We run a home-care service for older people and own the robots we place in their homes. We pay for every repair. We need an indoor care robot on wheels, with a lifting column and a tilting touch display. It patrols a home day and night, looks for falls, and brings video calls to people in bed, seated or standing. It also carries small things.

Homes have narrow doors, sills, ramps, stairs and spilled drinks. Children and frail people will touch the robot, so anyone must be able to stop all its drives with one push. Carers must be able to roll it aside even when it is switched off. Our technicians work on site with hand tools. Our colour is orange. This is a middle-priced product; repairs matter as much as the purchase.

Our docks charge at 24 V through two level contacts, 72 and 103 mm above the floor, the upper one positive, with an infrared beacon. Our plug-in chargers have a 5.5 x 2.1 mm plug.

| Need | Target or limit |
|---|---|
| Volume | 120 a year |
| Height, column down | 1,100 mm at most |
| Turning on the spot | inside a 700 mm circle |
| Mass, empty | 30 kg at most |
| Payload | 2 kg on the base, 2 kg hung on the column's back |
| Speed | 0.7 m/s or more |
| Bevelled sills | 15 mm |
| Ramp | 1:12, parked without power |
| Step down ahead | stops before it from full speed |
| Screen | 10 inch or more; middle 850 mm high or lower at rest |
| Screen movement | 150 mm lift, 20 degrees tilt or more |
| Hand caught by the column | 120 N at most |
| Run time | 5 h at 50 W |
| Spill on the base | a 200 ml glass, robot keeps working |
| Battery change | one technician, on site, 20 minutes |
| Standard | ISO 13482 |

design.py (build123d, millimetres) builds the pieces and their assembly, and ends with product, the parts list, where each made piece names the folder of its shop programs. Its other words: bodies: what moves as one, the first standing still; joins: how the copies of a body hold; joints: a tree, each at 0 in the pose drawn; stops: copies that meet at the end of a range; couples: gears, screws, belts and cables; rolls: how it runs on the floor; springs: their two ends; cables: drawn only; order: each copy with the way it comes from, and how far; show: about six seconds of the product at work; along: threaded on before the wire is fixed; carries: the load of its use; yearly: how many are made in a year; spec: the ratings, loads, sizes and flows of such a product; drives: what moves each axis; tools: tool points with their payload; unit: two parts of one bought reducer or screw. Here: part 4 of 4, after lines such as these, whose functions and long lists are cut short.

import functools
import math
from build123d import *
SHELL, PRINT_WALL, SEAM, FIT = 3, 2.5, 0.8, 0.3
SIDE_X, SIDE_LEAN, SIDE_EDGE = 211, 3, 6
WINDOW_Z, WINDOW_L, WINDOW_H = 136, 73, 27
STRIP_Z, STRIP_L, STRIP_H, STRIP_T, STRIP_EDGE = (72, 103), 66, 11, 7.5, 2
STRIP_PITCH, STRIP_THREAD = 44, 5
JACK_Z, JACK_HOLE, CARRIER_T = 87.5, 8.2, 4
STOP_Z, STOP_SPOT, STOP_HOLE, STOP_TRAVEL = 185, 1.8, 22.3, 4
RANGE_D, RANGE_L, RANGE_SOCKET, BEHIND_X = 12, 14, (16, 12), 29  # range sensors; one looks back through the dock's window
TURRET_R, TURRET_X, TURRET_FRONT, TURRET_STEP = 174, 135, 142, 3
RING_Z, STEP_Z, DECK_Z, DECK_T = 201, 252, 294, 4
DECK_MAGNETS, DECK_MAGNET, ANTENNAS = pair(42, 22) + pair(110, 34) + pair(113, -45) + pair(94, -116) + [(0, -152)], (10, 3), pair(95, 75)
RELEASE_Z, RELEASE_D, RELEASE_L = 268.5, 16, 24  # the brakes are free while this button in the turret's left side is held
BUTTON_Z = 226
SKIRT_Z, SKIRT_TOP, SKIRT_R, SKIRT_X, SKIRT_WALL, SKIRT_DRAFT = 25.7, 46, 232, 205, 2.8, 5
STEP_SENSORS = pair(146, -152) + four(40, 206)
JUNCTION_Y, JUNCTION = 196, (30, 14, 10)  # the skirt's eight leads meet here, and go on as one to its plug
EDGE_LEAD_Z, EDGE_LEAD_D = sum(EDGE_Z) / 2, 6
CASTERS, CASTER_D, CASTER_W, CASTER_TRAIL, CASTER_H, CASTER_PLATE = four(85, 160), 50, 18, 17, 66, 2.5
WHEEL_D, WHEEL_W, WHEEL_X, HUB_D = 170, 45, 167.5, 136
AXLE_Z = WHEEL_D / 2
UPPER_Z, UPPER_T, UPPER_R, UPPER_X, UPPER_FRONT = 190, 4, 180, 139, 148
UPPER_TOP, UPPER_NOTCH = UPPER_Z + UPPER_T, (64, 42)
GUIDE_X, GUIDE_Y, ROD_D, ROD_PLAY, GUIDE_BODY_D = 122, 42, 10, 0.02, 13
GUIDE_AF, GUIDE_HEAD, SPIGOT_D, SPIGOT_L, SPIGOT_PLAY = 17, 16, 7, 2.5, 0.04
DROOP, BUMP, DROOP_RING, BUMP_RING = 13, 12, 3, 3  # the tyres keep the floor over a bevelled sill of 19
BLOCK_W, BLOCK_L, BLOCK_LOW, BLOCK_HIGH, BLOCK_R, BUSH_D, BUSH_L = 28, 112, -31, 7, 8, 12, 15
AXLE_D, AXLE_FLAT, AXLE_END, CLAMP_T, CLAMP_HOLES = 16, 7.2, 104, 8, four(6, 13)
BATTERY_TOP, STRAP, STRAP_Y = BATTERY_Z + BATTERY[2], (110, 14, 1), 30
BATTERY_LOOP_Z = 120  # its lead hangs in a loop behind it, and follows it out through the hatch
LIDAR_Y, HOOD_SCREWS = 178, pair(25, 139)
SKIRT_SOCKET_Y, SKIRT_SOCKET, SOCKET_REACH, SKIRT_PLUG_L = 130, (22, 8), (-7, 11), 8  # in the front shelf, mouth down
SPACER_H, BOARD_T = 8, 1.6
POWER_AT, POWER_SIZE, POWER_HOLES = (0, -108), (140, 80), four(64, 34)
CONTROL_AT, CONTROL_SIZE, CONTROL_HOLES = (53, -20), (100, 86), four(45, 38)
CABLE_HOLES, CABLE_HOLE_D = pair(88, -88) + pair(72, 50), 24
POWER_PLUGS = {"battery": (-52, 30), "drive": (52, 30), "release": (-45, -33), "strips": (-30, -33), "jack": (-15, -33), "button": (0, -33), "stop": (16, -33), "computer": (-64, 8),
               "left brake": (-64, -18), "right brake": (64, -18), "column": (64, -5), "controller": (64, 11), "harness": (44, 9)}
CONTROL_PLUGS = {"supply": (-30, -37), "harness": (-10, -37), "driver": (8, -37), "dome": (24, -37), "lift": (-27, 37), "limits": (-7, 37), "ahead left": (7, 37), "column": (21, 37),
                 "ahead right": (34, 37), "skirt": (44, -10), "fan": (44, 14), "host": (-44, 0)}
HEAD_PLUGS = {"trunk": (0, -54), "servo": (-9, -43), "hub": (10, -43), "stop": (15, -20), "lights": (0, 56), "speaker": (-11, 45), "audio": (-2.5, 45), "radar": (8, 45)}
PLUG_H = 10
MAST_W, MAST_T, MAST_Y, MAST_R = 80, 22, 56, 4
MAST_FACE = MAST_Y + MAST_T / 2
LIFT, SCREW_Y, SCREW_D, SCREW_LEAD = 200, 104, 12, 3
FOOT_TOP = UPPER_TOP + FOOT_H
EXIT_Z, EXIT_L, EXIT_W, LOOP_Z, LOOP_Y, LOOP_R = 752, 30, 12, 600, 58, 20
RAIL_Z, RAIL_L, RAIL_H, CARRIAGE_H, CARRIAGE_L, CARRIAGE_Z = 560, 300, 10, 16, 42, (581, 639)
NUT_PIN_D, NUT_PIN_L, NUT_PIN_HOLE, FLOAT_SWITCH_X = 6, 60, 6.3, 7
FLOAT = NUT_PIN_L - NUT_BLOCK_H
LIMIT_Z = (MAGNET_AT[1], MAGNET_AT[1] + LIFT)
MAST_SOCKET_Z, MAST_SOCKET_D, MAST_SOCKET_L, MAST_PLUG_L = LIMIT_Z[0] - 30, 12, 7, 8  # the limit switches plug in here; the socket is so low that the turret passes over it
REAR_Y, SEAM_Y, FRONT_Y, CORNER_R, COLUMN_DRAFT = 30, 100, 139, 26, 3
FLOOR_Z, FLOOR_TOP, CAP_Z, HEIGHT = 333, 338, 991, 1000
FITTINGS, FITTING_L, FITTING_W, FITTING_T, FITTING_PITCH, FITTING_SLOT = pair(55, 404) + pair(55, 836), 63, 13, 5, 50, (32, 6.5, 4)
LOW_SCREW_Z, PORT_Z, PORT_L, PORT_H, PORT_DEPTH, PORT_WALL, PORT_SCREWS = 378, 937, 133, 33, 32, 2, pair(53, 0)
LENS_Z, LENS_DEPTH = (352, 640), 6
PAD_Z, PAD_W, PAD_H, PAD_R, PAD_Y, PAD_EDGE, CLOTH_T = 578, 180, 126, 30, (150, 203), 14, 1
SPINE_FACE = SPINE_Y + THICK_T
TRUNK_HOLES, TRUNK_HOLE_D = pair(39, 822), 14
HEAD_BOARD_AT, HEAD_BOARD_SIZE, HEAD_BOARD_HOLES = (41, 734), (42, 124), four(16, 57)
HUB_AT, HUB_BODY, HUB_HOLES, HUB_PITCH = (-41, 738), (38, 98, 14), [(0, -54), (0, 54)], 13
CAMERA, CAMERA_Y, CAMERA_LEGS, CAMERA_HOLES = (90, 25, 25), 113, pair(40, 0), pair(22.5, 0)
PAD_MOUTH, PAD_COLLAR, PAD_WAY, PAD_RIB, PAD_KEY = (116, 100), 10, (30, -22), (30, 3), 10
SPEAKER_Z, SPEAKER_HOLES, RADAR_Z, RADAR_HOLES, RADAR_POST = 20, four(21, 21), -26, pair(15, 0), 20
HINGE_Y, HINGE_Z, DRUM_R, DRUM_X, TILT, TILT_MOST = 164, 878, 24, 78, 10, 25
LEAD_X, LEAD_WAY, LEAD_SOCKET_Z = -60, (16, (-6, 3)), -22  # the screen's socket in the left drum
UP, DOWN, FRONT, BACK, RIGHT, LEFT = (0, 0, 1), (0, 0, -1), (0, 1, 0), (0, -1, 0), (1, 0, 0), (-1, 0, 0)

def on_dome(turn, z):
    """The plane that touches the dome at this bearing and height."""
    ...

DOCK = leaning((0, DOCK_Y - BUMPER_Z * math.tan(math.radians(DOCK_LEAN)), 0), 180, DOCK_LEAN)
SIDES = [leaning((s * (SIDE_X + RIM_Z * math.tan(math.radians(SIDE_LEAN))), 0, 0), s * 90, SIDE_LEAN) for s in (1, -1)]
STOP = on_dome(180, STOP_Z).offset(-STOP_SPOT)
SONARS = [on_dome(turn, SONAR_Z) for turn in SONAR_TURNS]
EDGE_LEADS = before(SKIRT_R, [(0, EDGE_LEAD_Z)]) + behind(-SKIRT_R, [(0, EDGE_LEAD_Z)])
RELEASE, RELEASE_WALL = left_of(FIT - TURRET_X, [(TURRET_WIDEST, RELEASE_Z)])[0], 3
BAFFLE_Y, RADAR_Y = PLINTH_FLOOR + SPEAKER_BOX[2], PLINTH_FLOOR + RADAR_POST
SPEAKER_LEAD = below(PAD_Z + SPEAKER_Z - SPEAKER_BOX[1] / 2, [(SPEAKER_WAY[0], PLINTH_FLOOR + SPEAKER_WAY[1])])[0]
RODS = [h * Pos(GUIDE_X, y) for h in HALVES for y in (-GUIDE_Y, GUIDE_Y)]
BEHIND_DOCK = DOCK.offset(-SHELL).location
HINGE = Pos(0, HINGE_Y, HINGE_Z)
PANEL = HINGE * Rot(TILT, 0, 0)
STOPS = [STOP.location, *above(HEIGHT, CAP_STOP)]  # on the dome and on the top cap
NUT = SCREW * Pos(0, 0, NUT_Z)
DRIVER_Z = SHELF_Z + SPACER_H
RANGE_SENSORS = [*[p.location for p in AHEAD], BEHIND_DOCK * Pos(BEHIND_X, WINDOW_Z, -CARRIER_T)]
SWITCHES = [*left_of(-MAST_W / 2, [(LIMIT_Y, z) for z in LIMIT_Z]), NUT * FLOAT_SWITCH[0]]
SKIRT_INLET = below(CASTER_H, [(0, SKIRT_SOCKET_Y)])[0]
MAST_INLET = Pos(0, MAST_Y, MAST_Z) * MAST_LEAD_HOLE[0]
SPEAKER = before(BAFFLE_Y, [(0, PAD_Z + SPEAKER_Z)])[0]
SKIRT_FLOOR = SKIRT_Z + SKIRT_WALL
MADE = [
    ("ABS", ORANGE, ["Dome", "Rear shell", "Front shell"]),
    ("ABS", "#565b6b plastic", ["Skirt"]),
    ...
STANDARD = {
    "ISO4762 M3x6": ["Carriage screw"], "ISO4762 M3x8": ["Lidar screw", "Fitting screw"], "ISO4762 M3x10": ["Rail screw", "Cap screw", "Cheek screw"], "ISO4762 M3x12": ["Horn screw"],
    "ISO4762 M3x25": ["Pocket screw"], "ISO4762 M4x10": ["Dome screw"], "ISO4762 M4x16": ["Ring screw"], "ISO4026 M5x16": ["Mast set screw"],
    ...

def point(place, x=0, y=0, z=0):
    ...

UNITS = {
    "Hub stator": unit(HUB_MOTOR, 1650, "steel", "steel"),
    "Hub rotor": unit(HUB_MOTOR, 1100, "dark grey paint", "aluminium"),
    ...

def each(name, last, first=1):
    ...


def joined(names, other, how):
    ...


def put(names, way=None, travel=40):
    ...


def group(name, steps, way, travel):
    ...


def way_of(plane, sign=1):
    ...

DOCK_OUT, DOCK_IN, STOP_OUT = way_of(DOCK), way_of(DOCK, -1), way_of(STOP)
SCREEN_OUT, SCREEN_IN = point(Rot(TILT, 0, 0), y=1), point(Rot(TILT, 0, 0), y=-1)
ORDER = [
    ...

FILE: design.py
    *group("dome", [
        put("Dome-1"), *[s for k in (1, 2, 3, 4) for s in group(f"boss {k}", [put(f"Dome boss-{k}"), put(f"Dome insert-{k}", DOWN)], DOWN, 70)],
        put("Charge jack-1", DOCK_OUT), put("Jack nut-1", DOCK_IN), put("Contact carrier-1", DOCK_IN), put(["Dock receiver-1", "Range sensor-3"], DOCK_IN),
        put(["Dock window-1", *each("Charging strip", 2)], DOCK_OUT), put(each("Strip screw", 4), DOCK_IN),
        put("Stop collar-1", STOP_OUT), put(["Stop switch-1", "Stop button-1"], STOP_OUT, 60), put("Stop nut-1", way_of(STOP, -1), 50),
        *[put(f"Sonar-{k}", way_of(s)) for k, s in enumerate(SONARS, 1)],
        *[s for k, side in enumerate(SIDES, 1) for s in (put(f"Arch light-{k}", way_of(side, -1)), put(f"Arch lens-{k}", way_of(side)))]], UP, 880),
    put(each("Dome screw", 4), DOWN),
    *group("battery", [put("Battery-1"), put("Pull strap-1", DOWN)], DOWN, 140), *group("hatch", [put("Battery hatch-1"), put("Battery pad-1", UP)], DOWN, 50), put(each("Hatch screw", 4), DOWN),
    put("Skirt plug-1", DOWN),  # on its tail, with the skirt held a hand's breadth off
    *group("skirt", [put("Skirt-1"), put(each("Step sensor", 6), DOWN), put([*each("Sensor nut", 6), "Skirt junction-1"], UP), put("Safety edge-1", FRONT), put("Safety edge-2", BACK)], DOWN, 60),
    put(each("Skirt screw", 4), DOWN),
    *group("turret ring", [put("Turret ring-1"), put("Power button-1", BACK), put("Button nut-1", FRONT)], UP, 720), put(each("Ring screw", 4), UP),
    *group("turret top", [put("Turret top-1"), put([*each("Antenna", 2), "Neck seal-1"], DOWN, 50), put([*each("Deck magnet", 9), "Deck gasket-1"], UP),
                          put("Brake release-1", LEFT), put("Release nut-1", RIGHT)], UP, 660),
    put(each("Turret screw", 4), UP), put("Deck insert-1", UP),
    *group("column frame", [
        put("Spine-1"), put(each("Shell bracket", 4), BACK), put(each("Bracket screw", 8), FRONT), put(each("Shell bracket", 6, 5), FRONT), put(each("Bracket screw", 12, 9), BACK),
        *group("floor", [put("Column floor-1"), put(each("Floor bush", 2), UP), put("Floor insert-1", BACK), put("Floor insert-2", FRONT), put("Neck wiper-1", UP, 70)], DOWN, 70),
        put(each("Floor screw", 4), BACK), put("Limit magnet-1", BACK), put("Side light-1", RIGHT), put("Side light-2", LEFT)], UP, 580),
    put("Nut bracket-1", UP, 380), put(each("Carriage screw", 8), FRONT),
    put(each("Nut screw", 2), UP, 80), put(each("Nut bracket screw", 2), BACK), put("Limit magnet-2", FRONT), put("Limit switch-3", FRONT), put("Switch screw-3", FRONT),
    put([*each("Board spacer", 16, 13), "USB hub-1"], FRONT), put("Head board-1", FRONT), put(each("Board screw", 16, 13) + each("Hub screw", 2), FRONT),
    {"put": ["Head plate-1"], "path": [[0, 0, 11], [0, -90, 0]]}, put(each("Mast screw", 4, 3), UP),
    put([*each("Limit switch", 2), "Mast plug-1", "Exit grommet-2"], LEFT), put("Exit grommet-1", RIGHT), put(each("Relief bush", 2), FRONT), put(each("Switch screw", 2), LEFT),
    *group("servo", [put("Servo cheek-1"), put(["Tilt servo-1", "Servo horn-1"], LEFT), put(each("Servo screw", 4), RIGHT)], FRONT, 100),
    *group("idler", [put("Idler cheek-1"), put(["Idler outer ring-1", "Idler inner ring-1"], LEFT)], FRONT, 100), put(each("Cheek screw", 4), BACK),
    *group("camera", [put("Camera bezel-1"), put("Depth camera-1", FRONT), put(each("Camera screw", 2), BACK)], FRONT, 60), put(each("Bezel screw", 2), BACK),
    put("Rear shell-1", BACK, 90), put(each("Slotted fitting", 4), BACK), put([*each("Fitting screw", 8), "Shell screw-1"], BACK),
    *group("ports", [put("Port pocket-1"), put("USB sockets-1", FRONT), put(each("Socket screw", 2), FRONT)], BACK, 70), put(each("Pocket screw", 2), BACK, 60),
    put("Side lens-1", RIGHT), put("Side lens-2", LEFT), put("Front shell-1", FRONT, 100), put("Shell screw-2", FRONT),
    put(["Pad back-1", "Hinge cover-1"], FRONT, 60), put(each("Pad screw", 4) + each("Hinge cover screw", 2), FRONT), put(["Speaker-1", "Radar-1"], FRONT), put([*each("Speaker screw", 6), "Speaker gasket-1"], FRONT),
    *group("pad", [put("Pad core-1"), put("Pad cloth-1", FRONT, 60)], FRONT, 40),
    *group("cap", [put("Top cap-1"), put("Microphone array-1", DOWN, 50), put(each("Microphone screw", 3), DOWN),
                   put("Stop collar-2", UP), put(["Stop switch-2", "Stop button-2"], UP, 60), put("Stop nut-2", DOWN, 50)], UP, 60),
    # The screen's lead was plugged into the hub before the shells closed, and hangs out of the idler bearing.
    # It slips into the slot of the left ear and drum as the display slides on; the axle is threaded over it, and it is plugged in under the left cap.
    *group("display", [put("Display housing-1"), {"put": ["Screen socket-1"], "path": [list(point(Rot(TILT, 0, 0), z=26)), [-40, 0, 0]]},
                       put("Screen-1", SCREEN_OUT), put(each("Screen screw", 4), SCREEN_IN), put("Display gasket-1", SCREEN_OUT),
                       put("Display bezel-1", SCREEN_OUT), put(each("Display screw", 4), SCREEN_IN)], FRONT, 80),
    put(each("Horn screw", 4), RIGHT, 50), put("Hinge axle-1", LEFT, 60), put([*each("Axle screw", 3), "Axle liner-1"], LEFT, 50), put("Drum cap-1", RIGHT), put("Drum cap-2", LEFT),
]


def cable(d, finish, *runs, bend=None):
    """A cable along straight runs, each on its body; its corners are rounded to three diameters or more, or to the radius given."""
    marks = [(body, Vector(p)) for body, *points in runs for p in points]
    ways = [(b[1] - a[1]).normalized() for a, b in zip(marks, marks[1:])]
    through = [(*marks[0], ways[0])]
    for k, (body, corner) in enumerate(marks[1:-1], 1):
        room = min((corner - marks[k - 1][1]).length / (1 if k == 1 else 2), (corner - marks[k + 1][1]).length / (1 if k == len(ways) - 1 else 2))
        reach = min(0.97 * room, max((bend or 4 * d) * math.tan(math.radians(ways[k - 1].get_angle(ways[k])) / 2), d))
        through += [(body, corner - ways[k - 1] * reach, ways[k - 1]), (body, corner + ways[k] * reach, ways[k])]
    through.append((*marks[-1], ways[-1]))
    return {"d": d, "finish": finish, "through": [[body, list(p), list(way)] for body, p, way in through]}


def rise(at, plug, z):
    """From a plug on a board of the upper deck straight up to z."""
    x, y = at[0] + plug[0], at[1] + plug[1]
    return [(x, y, UPPER_TOP + SPACER_H + BOARD_T + PLUG_H), (x, y, z)]


def from_power(name, z=236):
    return rise(POWER_AT, POWER_PLUGS[name], z)


def from_controller(name, z=232):
    return rise(CONTROL_AT, CONTROL_PLUGS[name], z)


def from_head(name, y=124):
    x, z = HEAD_BOARD_AT[0] + HEAD_PLUGS[name][0], HEAD_BOARD_AT[1] - HEAD_PLUGS[name][1]
    return [(x, SPINE_FACE + SPACER_H + BOARD_T + PLUG_H, z), (x, y, z)]


def from_hub(port, y):
    return [(HUB_AT[0], reach, HUB_AT[1] + port * HUB_PITCH) for reach in (SPINE_FACE + 2 + HUB_BODY[2], y)]


def through_bush(k, dx, dy, top, bottom):
    x, y = CABLE_HOLES[k]
    return [(x + dx, y + dy, top), (x + dx, y + dy, bottom)]


def through_notch(x, top, bottom, y=-158):
    """The dome's leads slide into the upper plate's notch as it comes down, and are plugged in from above."""
    return [(x, y, top), (x, y, bottom)]


def dome_lead(d, finish, k, *points):
    """One of the dome's loom, which is taped along its wall on the bench and ends in one plug."""
    x, y = 20 + 3 * (k % 3), -152 - 4 * (k // 3)
    return cable(d, finish, ("base", *from_controller("dome", 240 + 2 * k), *through_notch(x, 240 + 2 * k, points[0][2], y), *points))


def along_dome(*places):
    return [point(on_dome(turn, z), z=-SHELL - 3) for turn, z in places]


def along_skirt(x, *points):
    """From the skirt's rear, taped along its floor under the battery's hatch, to the junction."""
    return cable(2, GREY, ("base", *points, (x, JUNCTION_Y - JUNCTION[1] / 2, SKIRT_LEAD_Z)))


def from_step_sensor(at):
    return [(*at, z) for z in (SKIRT_Z + 18, SKIRT_Z + 31)]


def to_driver(side, y):
    return [(side * x, y, DRIVER_Z + 15) for x in (92, 62)]


def beside(points, shift):
    return [tuple(Vector(p) + shift) for p in points]


def trunk(d, finish, side, start, end, shift=(0, 0, 0)):
    """A flat high-flex cable: up the mast, out of its side, and round a hanging loop of ten thicknesses' radius that takes up the lift."""
    rear, front, z = LOOP_Y - LOOP_R, LOOP_Y + LOOP_R, TRUNK_HOLES[0][1]
    fixed = [(side * 27, MAST_Y, 170), (side * 27, MAST_Y, EXIT_Z), (side * 58, MAST_Y, EXIT_Z), (side * 58, rear, 700), (side * 58, rear, LOOP_Z)]
    moving = [(side * 58, front, LOOP_Z), (side * 58, front, 770), (side * 49, 71, 802), (side * 40, 71, z), (side * 39, 84, z)]
    return cable(d, finish, ("base", *start, *beside(fixed, shift)), ("column", *beside(moving, shift), *end), bend=LOOP_R)


RED, GREY, DARK = "red rubber", "grey rubber", "black rubber"
TO_HEAD, ALONGSIDE = [(39, 128, TRUNK_HOLES[0][1]), *from_head("trunk", 128)[::-1]], (2.5, 1.5, 2.5)
SONAR_BACKS = [[point(s.location, z=z) for z in (-18, -32)] for s in SONARS]
RANGE_BACKS = [[point(p, z=-RANGE_L - z) for z in (14, 0)] for p in RANGE_SENSORS]
SKIRT_LEAD_Z = SKIRT_FLOOR + 1.2
TO_WHEELS = [(1, "right", 0), (-1, "left", 1)]  # side, its name, its rear bush
COMPUTER_TOP, HUB_ENDS = UPPER_TOP + SPACER_H + 16, [HUB_AT[1] + s * HUB_BODY[1] / 2 for s in (-1, 1)]

# Supply rails
#   24 V: battery, 20 A; main fuse 15 A on the power board, under the deck insert.
#   24 V switched, fuse 5 A: the power button opens a transistor, which the controller holds open until it has shut the robot down. Off, only the pack's own protection draws.
#     Branches: controller, fan and arch lights 1 A; stop circuit and brakes 1 A; column 3 A; converter 12 V, 3 A for the computer. 5 V, 2 A: converter on the controller, for it and the sensors.
#     The controller reads the pack's voltage on its own branch, with the relays open or closed.
#   24 V drives: through relays K1 and K2 (16 A) in series, each fed by its own contact of the stop button and watched by the controller. K1 closes first, and 22 ohms charge the driver.
#     The upper stop button is in series with the dome's, contact by contact, so all that is said of the stop button's contacts holds for both.
#     The stop circuit has power only through the charge jack's break contact and the release button's: a plug in the jack, live or not, or a finger on the button drops both relays.
#     Wheel driver 10 A peak. Lift bridge, fuse 3 A, limited to 0.64 A: about 140 N at the nut, under 100 N on a hand above the column. A shunt tells the controller, which then backs off.
#   Brakes, 0.3 A each: fed by the stop button's second contact, switched by the controller. They close on a stop, at rest and without power, in 30 ms against a 15 V suppressor.
#     The release button (fuse 1 A) frees them only while it is held, also with the robot off: the controller shuts down with a tenth of the charge left, and a charger in the jack feeds it too.
#   Column: 24 V, the drives' enable and the upper stop button's four cores in the power trunk; 12 V, 5 A and 5 V on the head board, for the servo, the hub, the screen and the lights.
#   The servo's 12 V is switched by that enable. It comes from behind K1, through a transistor that the stop button's second contact holds on, so the button cuts all four drives at once.
#   Charging, fuse 5 A: the strips and the jack each through a diode, so both are dead to the touch and charge a flat robot. The controller reads the voltage of each.
# Drivers and inputs
#   Hub motors, Halls and encoders: wheel driver, a hub lead each. Brakes: power board, a lead each. Lift motor and encoder: bridge on the controller, lift lead. Tilt servo: head board, servo lead.
#   Step sensors and safety edges: the skirt's junction, its plug in the shelf, one lead to the controller. Limit switches: their plug in the mast's side, one lead to the controller.
#   Sonars, arch lights, dock receiver, rear range sensor: the dome's loom, through the upper plate's open notch to one plug on the controller. Front range sensors, fan: controller, a plug each.
#   Stop button, power button, release button, strips, jack: power board, a plug each. Upper stop button: head board, which passes its cores on to the power trunk.
#   The switch at the lift nut has its own trunk, and blocks the bridge's downward input without the controller's help.
#   Lidar, antennas: computer. Camera, screen, microphones, two service sockets: USB hub, data trunk with USB-C plugs. Speaker (fed from the array's line output), radar, side lights: head board.
CABLES = [
    cable(5, RED, ("base", (-55, -91, BATTERY_TOP), (-55, -91, 176), (-50, -127, 176), (-50, -127, BATTERY_LOOP_Z), (-82, -108, BATTERY_LOOP_Z), (-82, -108, BATTERY_TOP),
                   *through_bush(1, 3, 0, 240, 176)[::-1], *from_power("battery", 240)[::-1])),  # long enough to be unplugged under the hatch
    cable(5, RED, ("base", *from_power("drive", 240), *through_bush(0, -3, 0, 240, 150), (92, -164, 130), *to_driver(1, -164))),
    *[cable(5, DARK, ("base", *to_driver(s, -140)[::-1], (s * 92, -80, 112), (s * 90, -16, 160)), (f"{side} carrier", (s * 86, 0, 128), (s * 86, 0, AXLE_Z), (s * AXLE_END, 0, AXLE_Z)))
      for s, side, _ in TO_WHEELS],
    *[cable(2.5, RED, ("base", *from_power(f"{side} brake", 228), *through_bush(k, s * 3, -6, 228, 160), (s * 96, -70, 140), (s * 96, -12, 166)),
            (f"{side} carrier", (s * 91, 4.5, 128), (s * 91, 4.5, AXLE_Z), (s * AXLE_END, 4.5, AXLE_Z))) for s, side, k in TO_WHEELS],
    cable(4, RED, ("base", *from_power("stop", 232), *through_notch(22, 232, 176, -166), (26, -146, 152), point(STOP.location, z=-58), point(STOP.location, z=-40))),
    *[cable(2.5, finish, ("base", *from_power("strips", 230), *through_notch(x, 230, 128), (x, -217, 116), (x, -217, z + 8), point(BEHIND_DOCK, -STRIP_PITCH / 2, z, -CARRIER_T - 1.7)))
      for finish, x, z in ((RED, -25, STRIP_Z[1]), (DARK, -28, STRIP_Z[0]))],
    cable(3, RED, ("base", *from_power("jack", 232), *through_notch(-20, 232, 124, -162), (0, -214, 116), (0, -214, JACK_Z), point(DOCK.location, 0, JACK_Z, -13))),
    cable(2.5, GREY, ("base", *from_power("button", BUTTON_Z), (0, 20.3 - TURRET_R - TURRET_STEP, BUTTON_Z))),
    cable(3, RED, ("base", *from_power("release", 260), (-80, -70, 264), point(RELEASE, z=-RELEASE_L - 24), point(RELEASE, z=-RELEASE_L))),
    cable(4, RED, ("base", *from_power("computer", 250), (-70, -56, 250), (-70, -56, COMPUTER_TOP))),
    cable(4, RED, ("base", *from_power("controller", 250), *from_controller("supply", 250)[::-1])),
    cable(4, GREY, ("base", *from_power("harness", 232), *from_controller("harness")[::-1])),
    trunk(2, RED, 1, [*from_power("column", 232), *through_bush(0, 0, -6, 232, 170), (60, 0, 170)], TO_HEAD),
    trunk(2, "blue rubber", -1, [(-72, 22, 214), *through_bush(3, 3, 0, 214, 170)], [(-39, 96, TRUNK_HOLES[0][1]), (-39, 96, HUB_ENDS[1])]),
    trunk(1.5, GREY, 1, [*from_controller("column"), *through_bush(2, -5, -3, 232, 172)], beside(TO_HEAD, ALONGSIDE), ALONGSIDE),
    trunk(1.5, DARK, 1, [*from_controller("column", 229), *through_bush(2, -6, 0, 229, 168)],
          [(36.5, 131, TRUNK_HOLES[0][1] - 2.5), (FLOAT_SWITCH_X, 131, 760), (FLOAT_SWITCH_X, 125, 660), point(SWITCHES[2], 0, -5, 3)], (-2.5, 1.5, -2.5)),
    cable(2.5, GREY, ("base", *from_controller("limits"), *through_bush(2, 0, -6, 232, 162), (-31, 58.5, 162), (-31, 58.5, 480), (-23, 59, 520), (-23, 59, MAST_SOCKET_Z),
                      point(MAST_INLET, 0, 3, -MAST_SOCKET_L))),
    cable(2.5, GREY, ("base", point(MAST_INLET, 5, 0, MAST_PLUG_L / 2), point(SWITCHES[0], -6, 2, 3))),
    cable(2.5, GREY, ("base", (-43, 64, LIMIT_Z[0] + 6), (-43, 66, 680), (-43, 66, LIMIT_Z[1] - 6))),
    cable(4, DARK, ("base", *from_controller("lift", 240), *through_bush(2, 0, 0, 240, 124), (60, SCREW_Y, 82), (16.5, SCREW_Y, 82))),
    cable(3, GREY, ("base", *from_controller("driver", 246), *through_bush(1, -3, -2, 246, 150), (-92, -164, 130), *to_driver(-1, -164))),
    dome_lead(2.5, GREY, 0, (0, -204, WINDOW_Z), point(BEHIND_DOCK, 0, WINDOW_Z, -CARRIER_T - 5)),
    dome_lead(2.5, GREY, 1, *RANGE_BACKS[2]),
    dome_lead(2.5, GREY, 2, *along_dome((160, 165), (143, 165), (125, 165), (105, 200), (75, 200), (55, 165)), *SONAR_BACKS[3][::-1]),
    *[dome_lead(2, RED, k, (s * 30, -192, 146), *along_dome((s * 157, 150), (s * 140, 150), (s * 122, 146)), (s * 198, -84, 142), (s * 201, -66, 143)) for k, s in ((3, -1), (5, 1))],
    cable(2.5, GREY, ("base", *from_controller("ahead right"), *through_bush(2, 6, -2, 232, 150), (70, 120, 150), *RANGE_BACKS[0])),
    cable(2.5, GREY, ("base", *from_controller("ahead left", 246), (-66, 17, 246), *through_bush(3, 0, 5, 246, 150), (-70, 120, 150), *RANGE_BACKS[1])),
    cable(2, RED, ("base", *from_controller("fan", 226), *through_bush(0, -4, 6, 226, 182), (46, -112, 182), (30, -112, 182))),
    cable(3, GREY, ("base", *from_controller("host", 236), (-9, -4, 236), (-9, -4, COMPUTER_TOP))),
    *[cable(2.5, GREY, ("base", *a, tuple((Vector(a[1]) + b[1]) / 2 + (0, -8, 22)), *b[::-1])) for a, b in zip(SONAR_BACKS, SONAR_BACKS[1:])],
    cable(4, GREY, ("base", *from_controller("skirt", 238), *through_bush(2, 2, 6, 238, 112), (30, 124, 100), (0, SKIRT_SOCKET_Y, 96), point(SKIRT_INLET, z=SOCKET_REACH[0]))),
    cable(4, GREY, ("base", *[point(SKIRT_INLET, z=SOCKET_REACH[1] + SKIRT_PLUG_L + z) for z in (0, 13)], (32, 134, 36), (32, 164, 42), (-30, 160, 46), (-30, 190, 54),
                    (0, JUNCTION_Y, 54), (0, JUNCTION_Y, SKIRT_FLOOR + JUNCTION[2]))),  # the skirt's tail, 170 long
    *[along_skirt(s * 8, *from_step_sensor(at), (s * 138, -128, 54), (s * 132, -114, SKIRT_LEAD_Z), (s * 110, -108, SKIRT_LEAD_Z), (s * 8, -108, SKIRT_LEAD_Z)) for s, at in zip((1, -1), STEP_SENSORS)],
    *[along_skirt(s * 4, *from_step_sensor(at), (s * 20, -186, 54), (s * 4, -156, SKIRT_LEAD_Z)) for s, at in zip((1, -1), STEP_SENSORS[2:])],
    along_skirt(0, point(EDGE_LEADS[1]), (0, -210, EDGE_LEAD_Z), (0, -185, SKIRT_LEAD_Z)),
    *[cable(2, GREY, ("base", *from_step_sensor(at), (s * 23, 214, 56), (s * 23, JUNCTION_Y, 35), (s * JUNCTION[0] / 2, JUNCTION_Y, 35))) for s, at in zip((1, -1), STEP_SENSORS[4:])],
    cable(2, GREY, ("base", point(EDGE_LEADS[0]), (0, 220, EDGE_LEAD_Z), (0, JUNCTION_Y + JUNCTION[1] / 2, 34))),
    cable(3, DARK, ("base", (-84, 22, 212), *through_bush(3, -4, 0, 212, 110), (-26, 130, 96), (-4, 137, 77), (0, LIDAR_Y - 27.8, 77))),
    *[cable(1.5, DARK, ("base", (-40, 0, 235), (-40, 0, 262), (x, 0, 266), (x, y, 270), (x, y, DECK_Z - DECK_T - 1))) for x, y in ANTENNAS],
    cable(3, DARK, ("column", *from_head("servo", 126), (14, 126, 830), (14, 126, HINGE_Z - 16.75))),
    cable(3, RED, ("column", *from_head("hub"), (-12, 124, 740), (-28, 122, 674), (-28, 96, 674), (-28, 96, HUB_ENDS[0]))),
    cable(3.5, DARK, ("column", *from_hub(-1, 127), (-19, 127, 830), (-19, 127, HINGE_Z), (-19, HINGE_Y, HINGE_Z)), ("display", point(PANEL, LEAD_X), point(PANEL, LEAD_X, -2, LEAD_SOCKET_Z))),
    cable(3.5, DARK, ("display", point(PANEL, LEAD_X, -2, LEAD_SOCKET_Z - 16), point(PANEL, LEAD_X, -2.5, -50), point(PANEL, -68, -3.5, -90), point(PANEL, -55, -4, -100))),
    cable(3, DARK, ("column", *from_hub(2, 118), (-52, 118, 800), (-52, 98, 922), (-22, 96, 924), (0, 96, PORT_Z), (0, CAMERA_Y, PORT_Z))),
    *[cable(3, DARK, ("column", *beside([(-14, 72, PORT_Z - 7), (-14, 72, 900), (-44, 72, 892), (-41.7, 72, 824.7), (-41.7, 106, 824.7), (-30, 118, 796)], (4 * k, 0, 0)), (4 * k - 30, 118, HUB_AT[1] + 24),
                      *from_hub(1 - k, 118)[::-1])) for k in (0, 1)],
    cable(2.5, DARK, ("column", *from_hub(3, 113), (-62, 113, 800), (-62, 104, 900), (-62, 104, 966), (-12, 96, 970), (-12, 96, HEIGHT - 14))),
    cable(2.5, GREY, ("column", *from_head("audio", 128), (62, 120, 720), (62, 104, 900), (62, 92, 966), (12, 92, 970), (12, 92, HEIGHT - 14))),
    cable(3, RED, ("column", *from_head("stop", 118), (56, 118, 910), (56, 110, 940), point(STOPS[1], z=-40))),
    cable(3.5, DARK, ("column", *from_head("speaker"), (32, 124, PAD_Z + PAD_WAY[1] + 1), (32, 152, PAD_Z + PAD_WAY[1] + 1), point(SPEAKER_LEAD), (22, 152, PAD_Z + SPEAKER_Z),
                      point(SPEAKER, 10, 0, -17))),
    cable(2.5, GREY, ("column", *from_head("radar"), (28, 126, 640), (28, 126, PAD_Z + PAD_WAY[1] - 1), (28, 150, PAD_Z + PAD_WAY[1] - 1), (26, 150, PAD_Z + RADAR_Z + 9), (0, 150, PAD_Z + RADAR_Z + 9), (0, RADAR_Y, PAD_Z + RADAR_Z))),
    *[cable(2, RED, ("column", *from_head("lights", 122), (s * 60, 122, 660), (s * 74, 106, 660), (s * 73, SEAM_Y - 3, LENS_Z[1]))) for s in (1, -1)],
]


def hinge(name, on, moves, at, axis, **more):
    return {"name": name, "type": "hinge", "on": on, "moves": moves, "at": list(at), "axis": list(axis), **more}


def slide(name, on, moves, at, axis, span, **more):
    return {"name": name, "type": "slide", "on": on, "moves": moves, "at": list(at), "axis": list(axis), "range": span, **more}


SIDE_NAMES = [(1, "right", 1), (2, "left", -1)]

product = {
    "name": "Indoor care robot with lifting column and tilting display",
    "yearly": 120,
    "pieces": {
        **{name: {"folder": name.lower().replace(" ", "_"), "material": material, "finish": finish} for material, finish, names in MADE for name in names},
        **{name: {"bought": standard} for standard, names in STANDARD.items() for name in names},
        **UNITS,
    },
    "bodies": {
        "base": ["Base plate-1"],
        **{f"{side} carrier": [f"Wheel carrier-{k}", f"Axle clamp-{k}", f"Hub stator-{k}", *each("Guide bush", 4 * k, 4 * k - 3), *each("Clamp screw", 4 * k, 4 * k - 3)] for k, side, _ in SIDE_NAMES},
        **{f"{side} wheel": [f"Hub rotor-{k}", f"Tyre-{k}"] for k, side, _ in SIDE_NAMES},
        **{f"caster fork {k}": [f"Caster fork-{k}"] for k in (1, 2, 3, 4)},
        **{f"caster wheel {k}": [f"Caster wheel-{k}"] for k in (1, 2, 3, 4)},
        "stop button": ["Stop button-1"],
        "upper stop button": ["Stop button-2"],
        "lift nut": ["Lift nut-1", "Limit magnet-2", *each("Nut screw", 2)],
        "lead screw": ["Lead screw-1", "Thrust collar-1", "Lock nut-1", "Coupling-1", "Lift motor shaft-1", "Steady inner ring-1", *each("Thrust inner ring", 2)],
        "column": [*each("Board spacer", 16, 13), *each("Board screw", 16, 13), "Limit switch-3", "Switch screw-3", "Stop collar-2", "Stop switch-2", "Stop nut-2", *[copy for name, count in {
            "Spine": 1, "Lift carriage": 2, "Carriage screw": 8, "Shell bracket": 6, "Bracket screw": 12, "Column floor": 1, "Floor screw": 4, "Floor bush": 2, "Floor insert": 2,
            "Neck wiper": 1, "Relief bush": 2, "Limit magnet": 1, "Nut bracket": 1, "Nut bracket screw": 2, "Head board": 1, "USB hub": 1, "Hub screw": 2, "Side light": 2,
            "Servo cheek": 1, "Idler cheek": 1, "Cheek screw": 4, "Tilt servo": 1, "Servo screw": 4, "Idler outer ring": 1, "Camera bezel": 1, "Depth camera": 1, "Camera screw": 2,
            "Bezel screw": 2, "Rear shell": 1, "Front shell": 1, "Side lens": 2, "Shell screw": 2, "Slotted fitting": 4, "Fitting screw": 8, "Port pocket": 1, "USB sockets": 1,
            "Socket screw": 2, "Pocket screw": 2, "Top cap": 1, "Microphone array": 1, "Microphone screw": 3, "Pad back": 1, "Pad screw": 4, "Speaker": 1, "Speaker gasket": 1, "Radar": 1, "Speaker screw": 6,
            "Pad core": 1, "Pad cloth": 1, "Hinge cover": 1, "Hinge cover screw": 2}.items() for copy in each(name, count)]],
        "display": ["Display housing-1", "Screen-1", "Screen socket-1", "Display gasket-1", "Display bezel-1", "Servo horn-1", "Hinge axle-1", "Axle liner-1", "Idler inner ring-1",
                    *each("Screen screw", 4), *each("Display screw", 4), *each("Horn screw", 4), *each("Axle screw", 3), *each("Drum cap", 2)],
    },
    "joins": [
        *[[f"Tyre-{k}", f"Hub rotor-{k}", "glue"] for k in (1, 2)],  # the motor's maker bonds the tyre on
        *[[f"Guide bush-{k}", f"Wheel carrier-{(k + 3) // 4}", "press"] for k in range(1, 9)],
        *[[f"{name}-{k}", f"Guide rod-{k}", "press"] for name in ("Droop ring", "Bump ring") for k in (1, 2, 3, 4)],
        ["Air filter-1", "Base plate-1", "glue"], ["Battery pad-1", "Battery hatch-1", "glue"], ["Battery pad-2", "Battery cover-1", "glue"], ["Pull strap-1", "Battery-1", "glue"],
        *joined(each("Range sensor", 2), "Lidar hood-1", "glue"), *joined([*each("Safety edge", 2), "Skirt junction-1"], "Skirt-1", "glue"),
        ["Skirt socket-1", "Base plate-1", "snap"], ["Skirt plug-1", "Skirt socket-1", "snap"], ["Mast plug-1", "Mast socket-1", "snap"],
        *joined(each("Caster nut", 16), "Base plate-1", "press"),  # the sheet flows into each nut's knurl and undercut
        *joined(each("Cable bush", 4), "Upper plate-1", "snap"), *joined(each("Trunk bush", 2), "Upper plate-1", "press"), *joined(each("Relief bush", 2), "Spine-1", "snap"),
        *joined(["Mast socket-1", *each("Exit grommet", 2)], "Mast-1", "snap"), ["Axle liner-1", "Hinge axle-1", "snap"],
        *joined(each("Foot dowel", 2), "Mast foot-1", "press"),
        ["Steady inner ring-1", "Lead screw-1", "press"],  # on a k5 journal, while the bare screw stands on the anvil
        *[[f"Lift buffer-{k}", f"Buffer sleeve-{k}", "press"] for k in (1, 2)],
        *joined(["Lead screw-1", "Lift motor shaft-1"], "Coupling-1", "clamp"),  # the coupling's slits and screws are not drawn
        *joined([*each("Dome boss", 4), *each("Sonar", 4), *each("Arch light", 2), "Contact carrier-1"], "Dome-1", "glue"),
        *[[f"Arch lens-{k}", f"Arch light-{k}", "glue"] for k in (1, 2)],
        *[[f"Dome insert-{k}", f"Dome boss-{k}", "press"] for k in (1, 2, 3, 4)],  # these and the floor's inserts are knurled, and pressed in hot
        *joined(["Dock window-1", "Dock receiver-1", "Range sensor-3"], "Contact carrier-1", "glue"),
        *joined([*each("Antenna", 2), *each("Deck magnet", 9), "Deck gasket-1", "Neck seal-1"], "Turret top-1", "glue"),
        *joined(each("Deck magnet", 9), "Deck insert-1", "magnet"),  # a suction cup lifts it off the service opening and the turret's screws
        *joined(each("Floor insert", 2), "Column floor-1", "press"), *joined([*each("Floor bush", 2), "Neck wiper-1"], "Column floor-1", "glue"),
        *joined([*each("Side light", 2), "Limit magnet-1"], "Spine-1", "glue"), ["Limit magnet-2", "Lift nut-1", "glue"], *joined(each("Side lens", 2), "Rear shell-1", "glue"),
        ["Top cap-1", "Spine-1", "snap"], ["Pad core-1", "Pad back-1", "snap"], ["Pad cloth-1", "Pad core-1", "glue"], ["Speaker gasket-1", "Speaker-1", "glue"],
        ["Idler outer ring-1", "Idler cheek-1", "press"], ["Idler inner ring-1", "Hinge axle-1", "glue"],  # a weak retaining compound keeps the ring from creeping
        ["Screen socket-1", "Display housing-1", "glue"], ["Display gasket-1", "Display bezel-1", "glue"], *joined(each("Drum cap", 2), "Display housing-1", "snap"),
    ],

    "joints": [
        *[slide(f"{side} spring", "base", f"{side} carrier", (s * GUIDE_X, 0, AXLE_Z), UP, [-DROOP, BUMP], holds_by="load") for _, side, s in SIDE_NAMES],
        *[hinge(f"{side} wheel", f"{side} carrier", f"{side} wheel", (s * WHEEL_X, 0, AXLE_Z), RIGHT) for _, side, s in SIDE_NAMES],
        *[hinge(f"caster swivel {k}", "base", f"caster fork {k}", (x, y, CASTER_H - 8), UP) for k, (x, y) in enumerate(CASTERS, 1)],
        *[hinge(f"caster wheel {k}", f"caster fork {k}", f"caster wheel {k}", (x, y - CASTER_TRAIL, CASTER_D / 2), RIGHT) for k, (x, y) in enumerate(CASTERS, 1)],
        slide("lift", "base", "lift nut", point(NUT), UP, [0, LIFT]),
        slide("float", "lift nut", "column", (0, MAST_FACE + RAIL_H, sum(CARRIAGE_Z) / 2), UP, [0, FLOAT], holds_by="load"),
        hinge("lead screw", "base", "lead screw", (0, SCREW_Y, FOOT_TOP), UP),
        hinge("tilt", "column", "display", point(HINGE), RIGHT, range=[-TILT, TILT_MOST - TILT]),
        slide("stop", "base", "stop button", point(STOP.location), way_of(STOP, -1), [0, STOP_TRAVEL], holds_by=["Stop button-1", "Stop switch-1"]),
        slide("upper stop", "column", "upper stop button", point(STOPS[1]), DOWN, [0, STOP_TRAVEL], holds_by=["Stop button-2", "Stop switch-2"]),
    ],
    "stops": [
        *[{"joint": f"{side} spring", "at": at, "between": [f"Wheel carrier-{k}", f"{name}-{2 * k}"]} for k, side, _ in SIDE_NAMES for at, name in ((-DROOP, "Droop ring"), (BUMP, "Bump ring"))],
        {"joint": "lift", "at": 0, "between": ["Lift carriage-1", "Lift buffer-1"]},
        {"joint": "lift", "at": LIFT, "between": ["Lift carriage-2", "Lift buffer-2"]},
        {"joint": "float", "at": 0, "between": ["Nut bracket-1", "Lift nut-1"]},
        {"joint": "float", "at": FLOAT, "between": ["Nut bracket-1", "Nut screw-1"]},
        {"joint": "stop", "at": STOP_TRAVEL, "between": ["Stop button-1", "Stop switch-1"]},
        {"joint": "upper stop", "at": STOP_TRAVEL, "between": ["Stop button-2", "Stop switch-2"]},
    ],
    "couples": [{"follows": "lead screw", "drive": "lift", "ratio": -360 / SCREW_LEAD, "between": ["Lead screw-1", "Lift nut-1"], "unit": True}],
    "springs": [{"copy": f"Wheel spring-{k}", "from": [f"{SIDE_NAMES[(k - 1) // 2][1]} carrier", list(point(p, z=AXLE_Z + BLOCK_HIGH))], "to": ["base", list(point(p, z=UPPER_Z - GUIDE_HEAD))]} for k, p in enumerate(RODS, 1)],
    "rolls": {"along": list(FRONT), "wheels": [*[[f"{side} wheel", f"Tyre-{k}"] for k, side, _ in SIDE_NAMES], *[[f"caster wheel {k}", f"Caster wheel-{k}"] for k in (1, 2, 3, 4)]]},
    "drives": [
        *[{"joint": f"{side} wheel", "by": [f"Hub stator-{k}", f"Hub rotor-{k}"], "rated": 3, "peak": 8, "speed": 540, "brake": True} for k, side, _ in SIDE_NAMES],
        {"joint": "lift", "by": ["Lift motor-1", "Lift motor shaft-1"], "rated": 200, "peak": 400, "speed": 25},  # of motor and screw; the bridge's current limit lets about 140 N through
        {"joint": "tilt", "by": ["Tilt servo-1", "Servo horn-1"], "rated": 2, "peak": 6, "speed": 30},
    ],
    "tools": [{"on": "Slotted fitting-3", "at": [0, REAR_Y - FITTING_T, FITTINGS[2][1]], "payload_kg": 2}],
    "carries": [{"on": ["Deck insert-1"], "newtons": 20}],
    "cables": CABLES,
    "order": ORDER,
    "show": [
        {"move": {"roll": 500}, "seconds": 1.5},
        {"move": {"lift": LIFT, "tilt": TILT_MOST - TILT}, "seconds": 2},
        {"light": True, "seconds": 0.5},
        {"move": {"lift": 0, "tilt": -TILT}, "seconds": 1.5},
        {"move": {"roll": 0, "tilt": 0}, "seconds": 1.5},
    ],
    "spec": {"grams": 28000, "size": [2 * SIDE_X, None, HEIGHT + 25], "volts": 24, "watts": 50, "run_hours": 5},
}
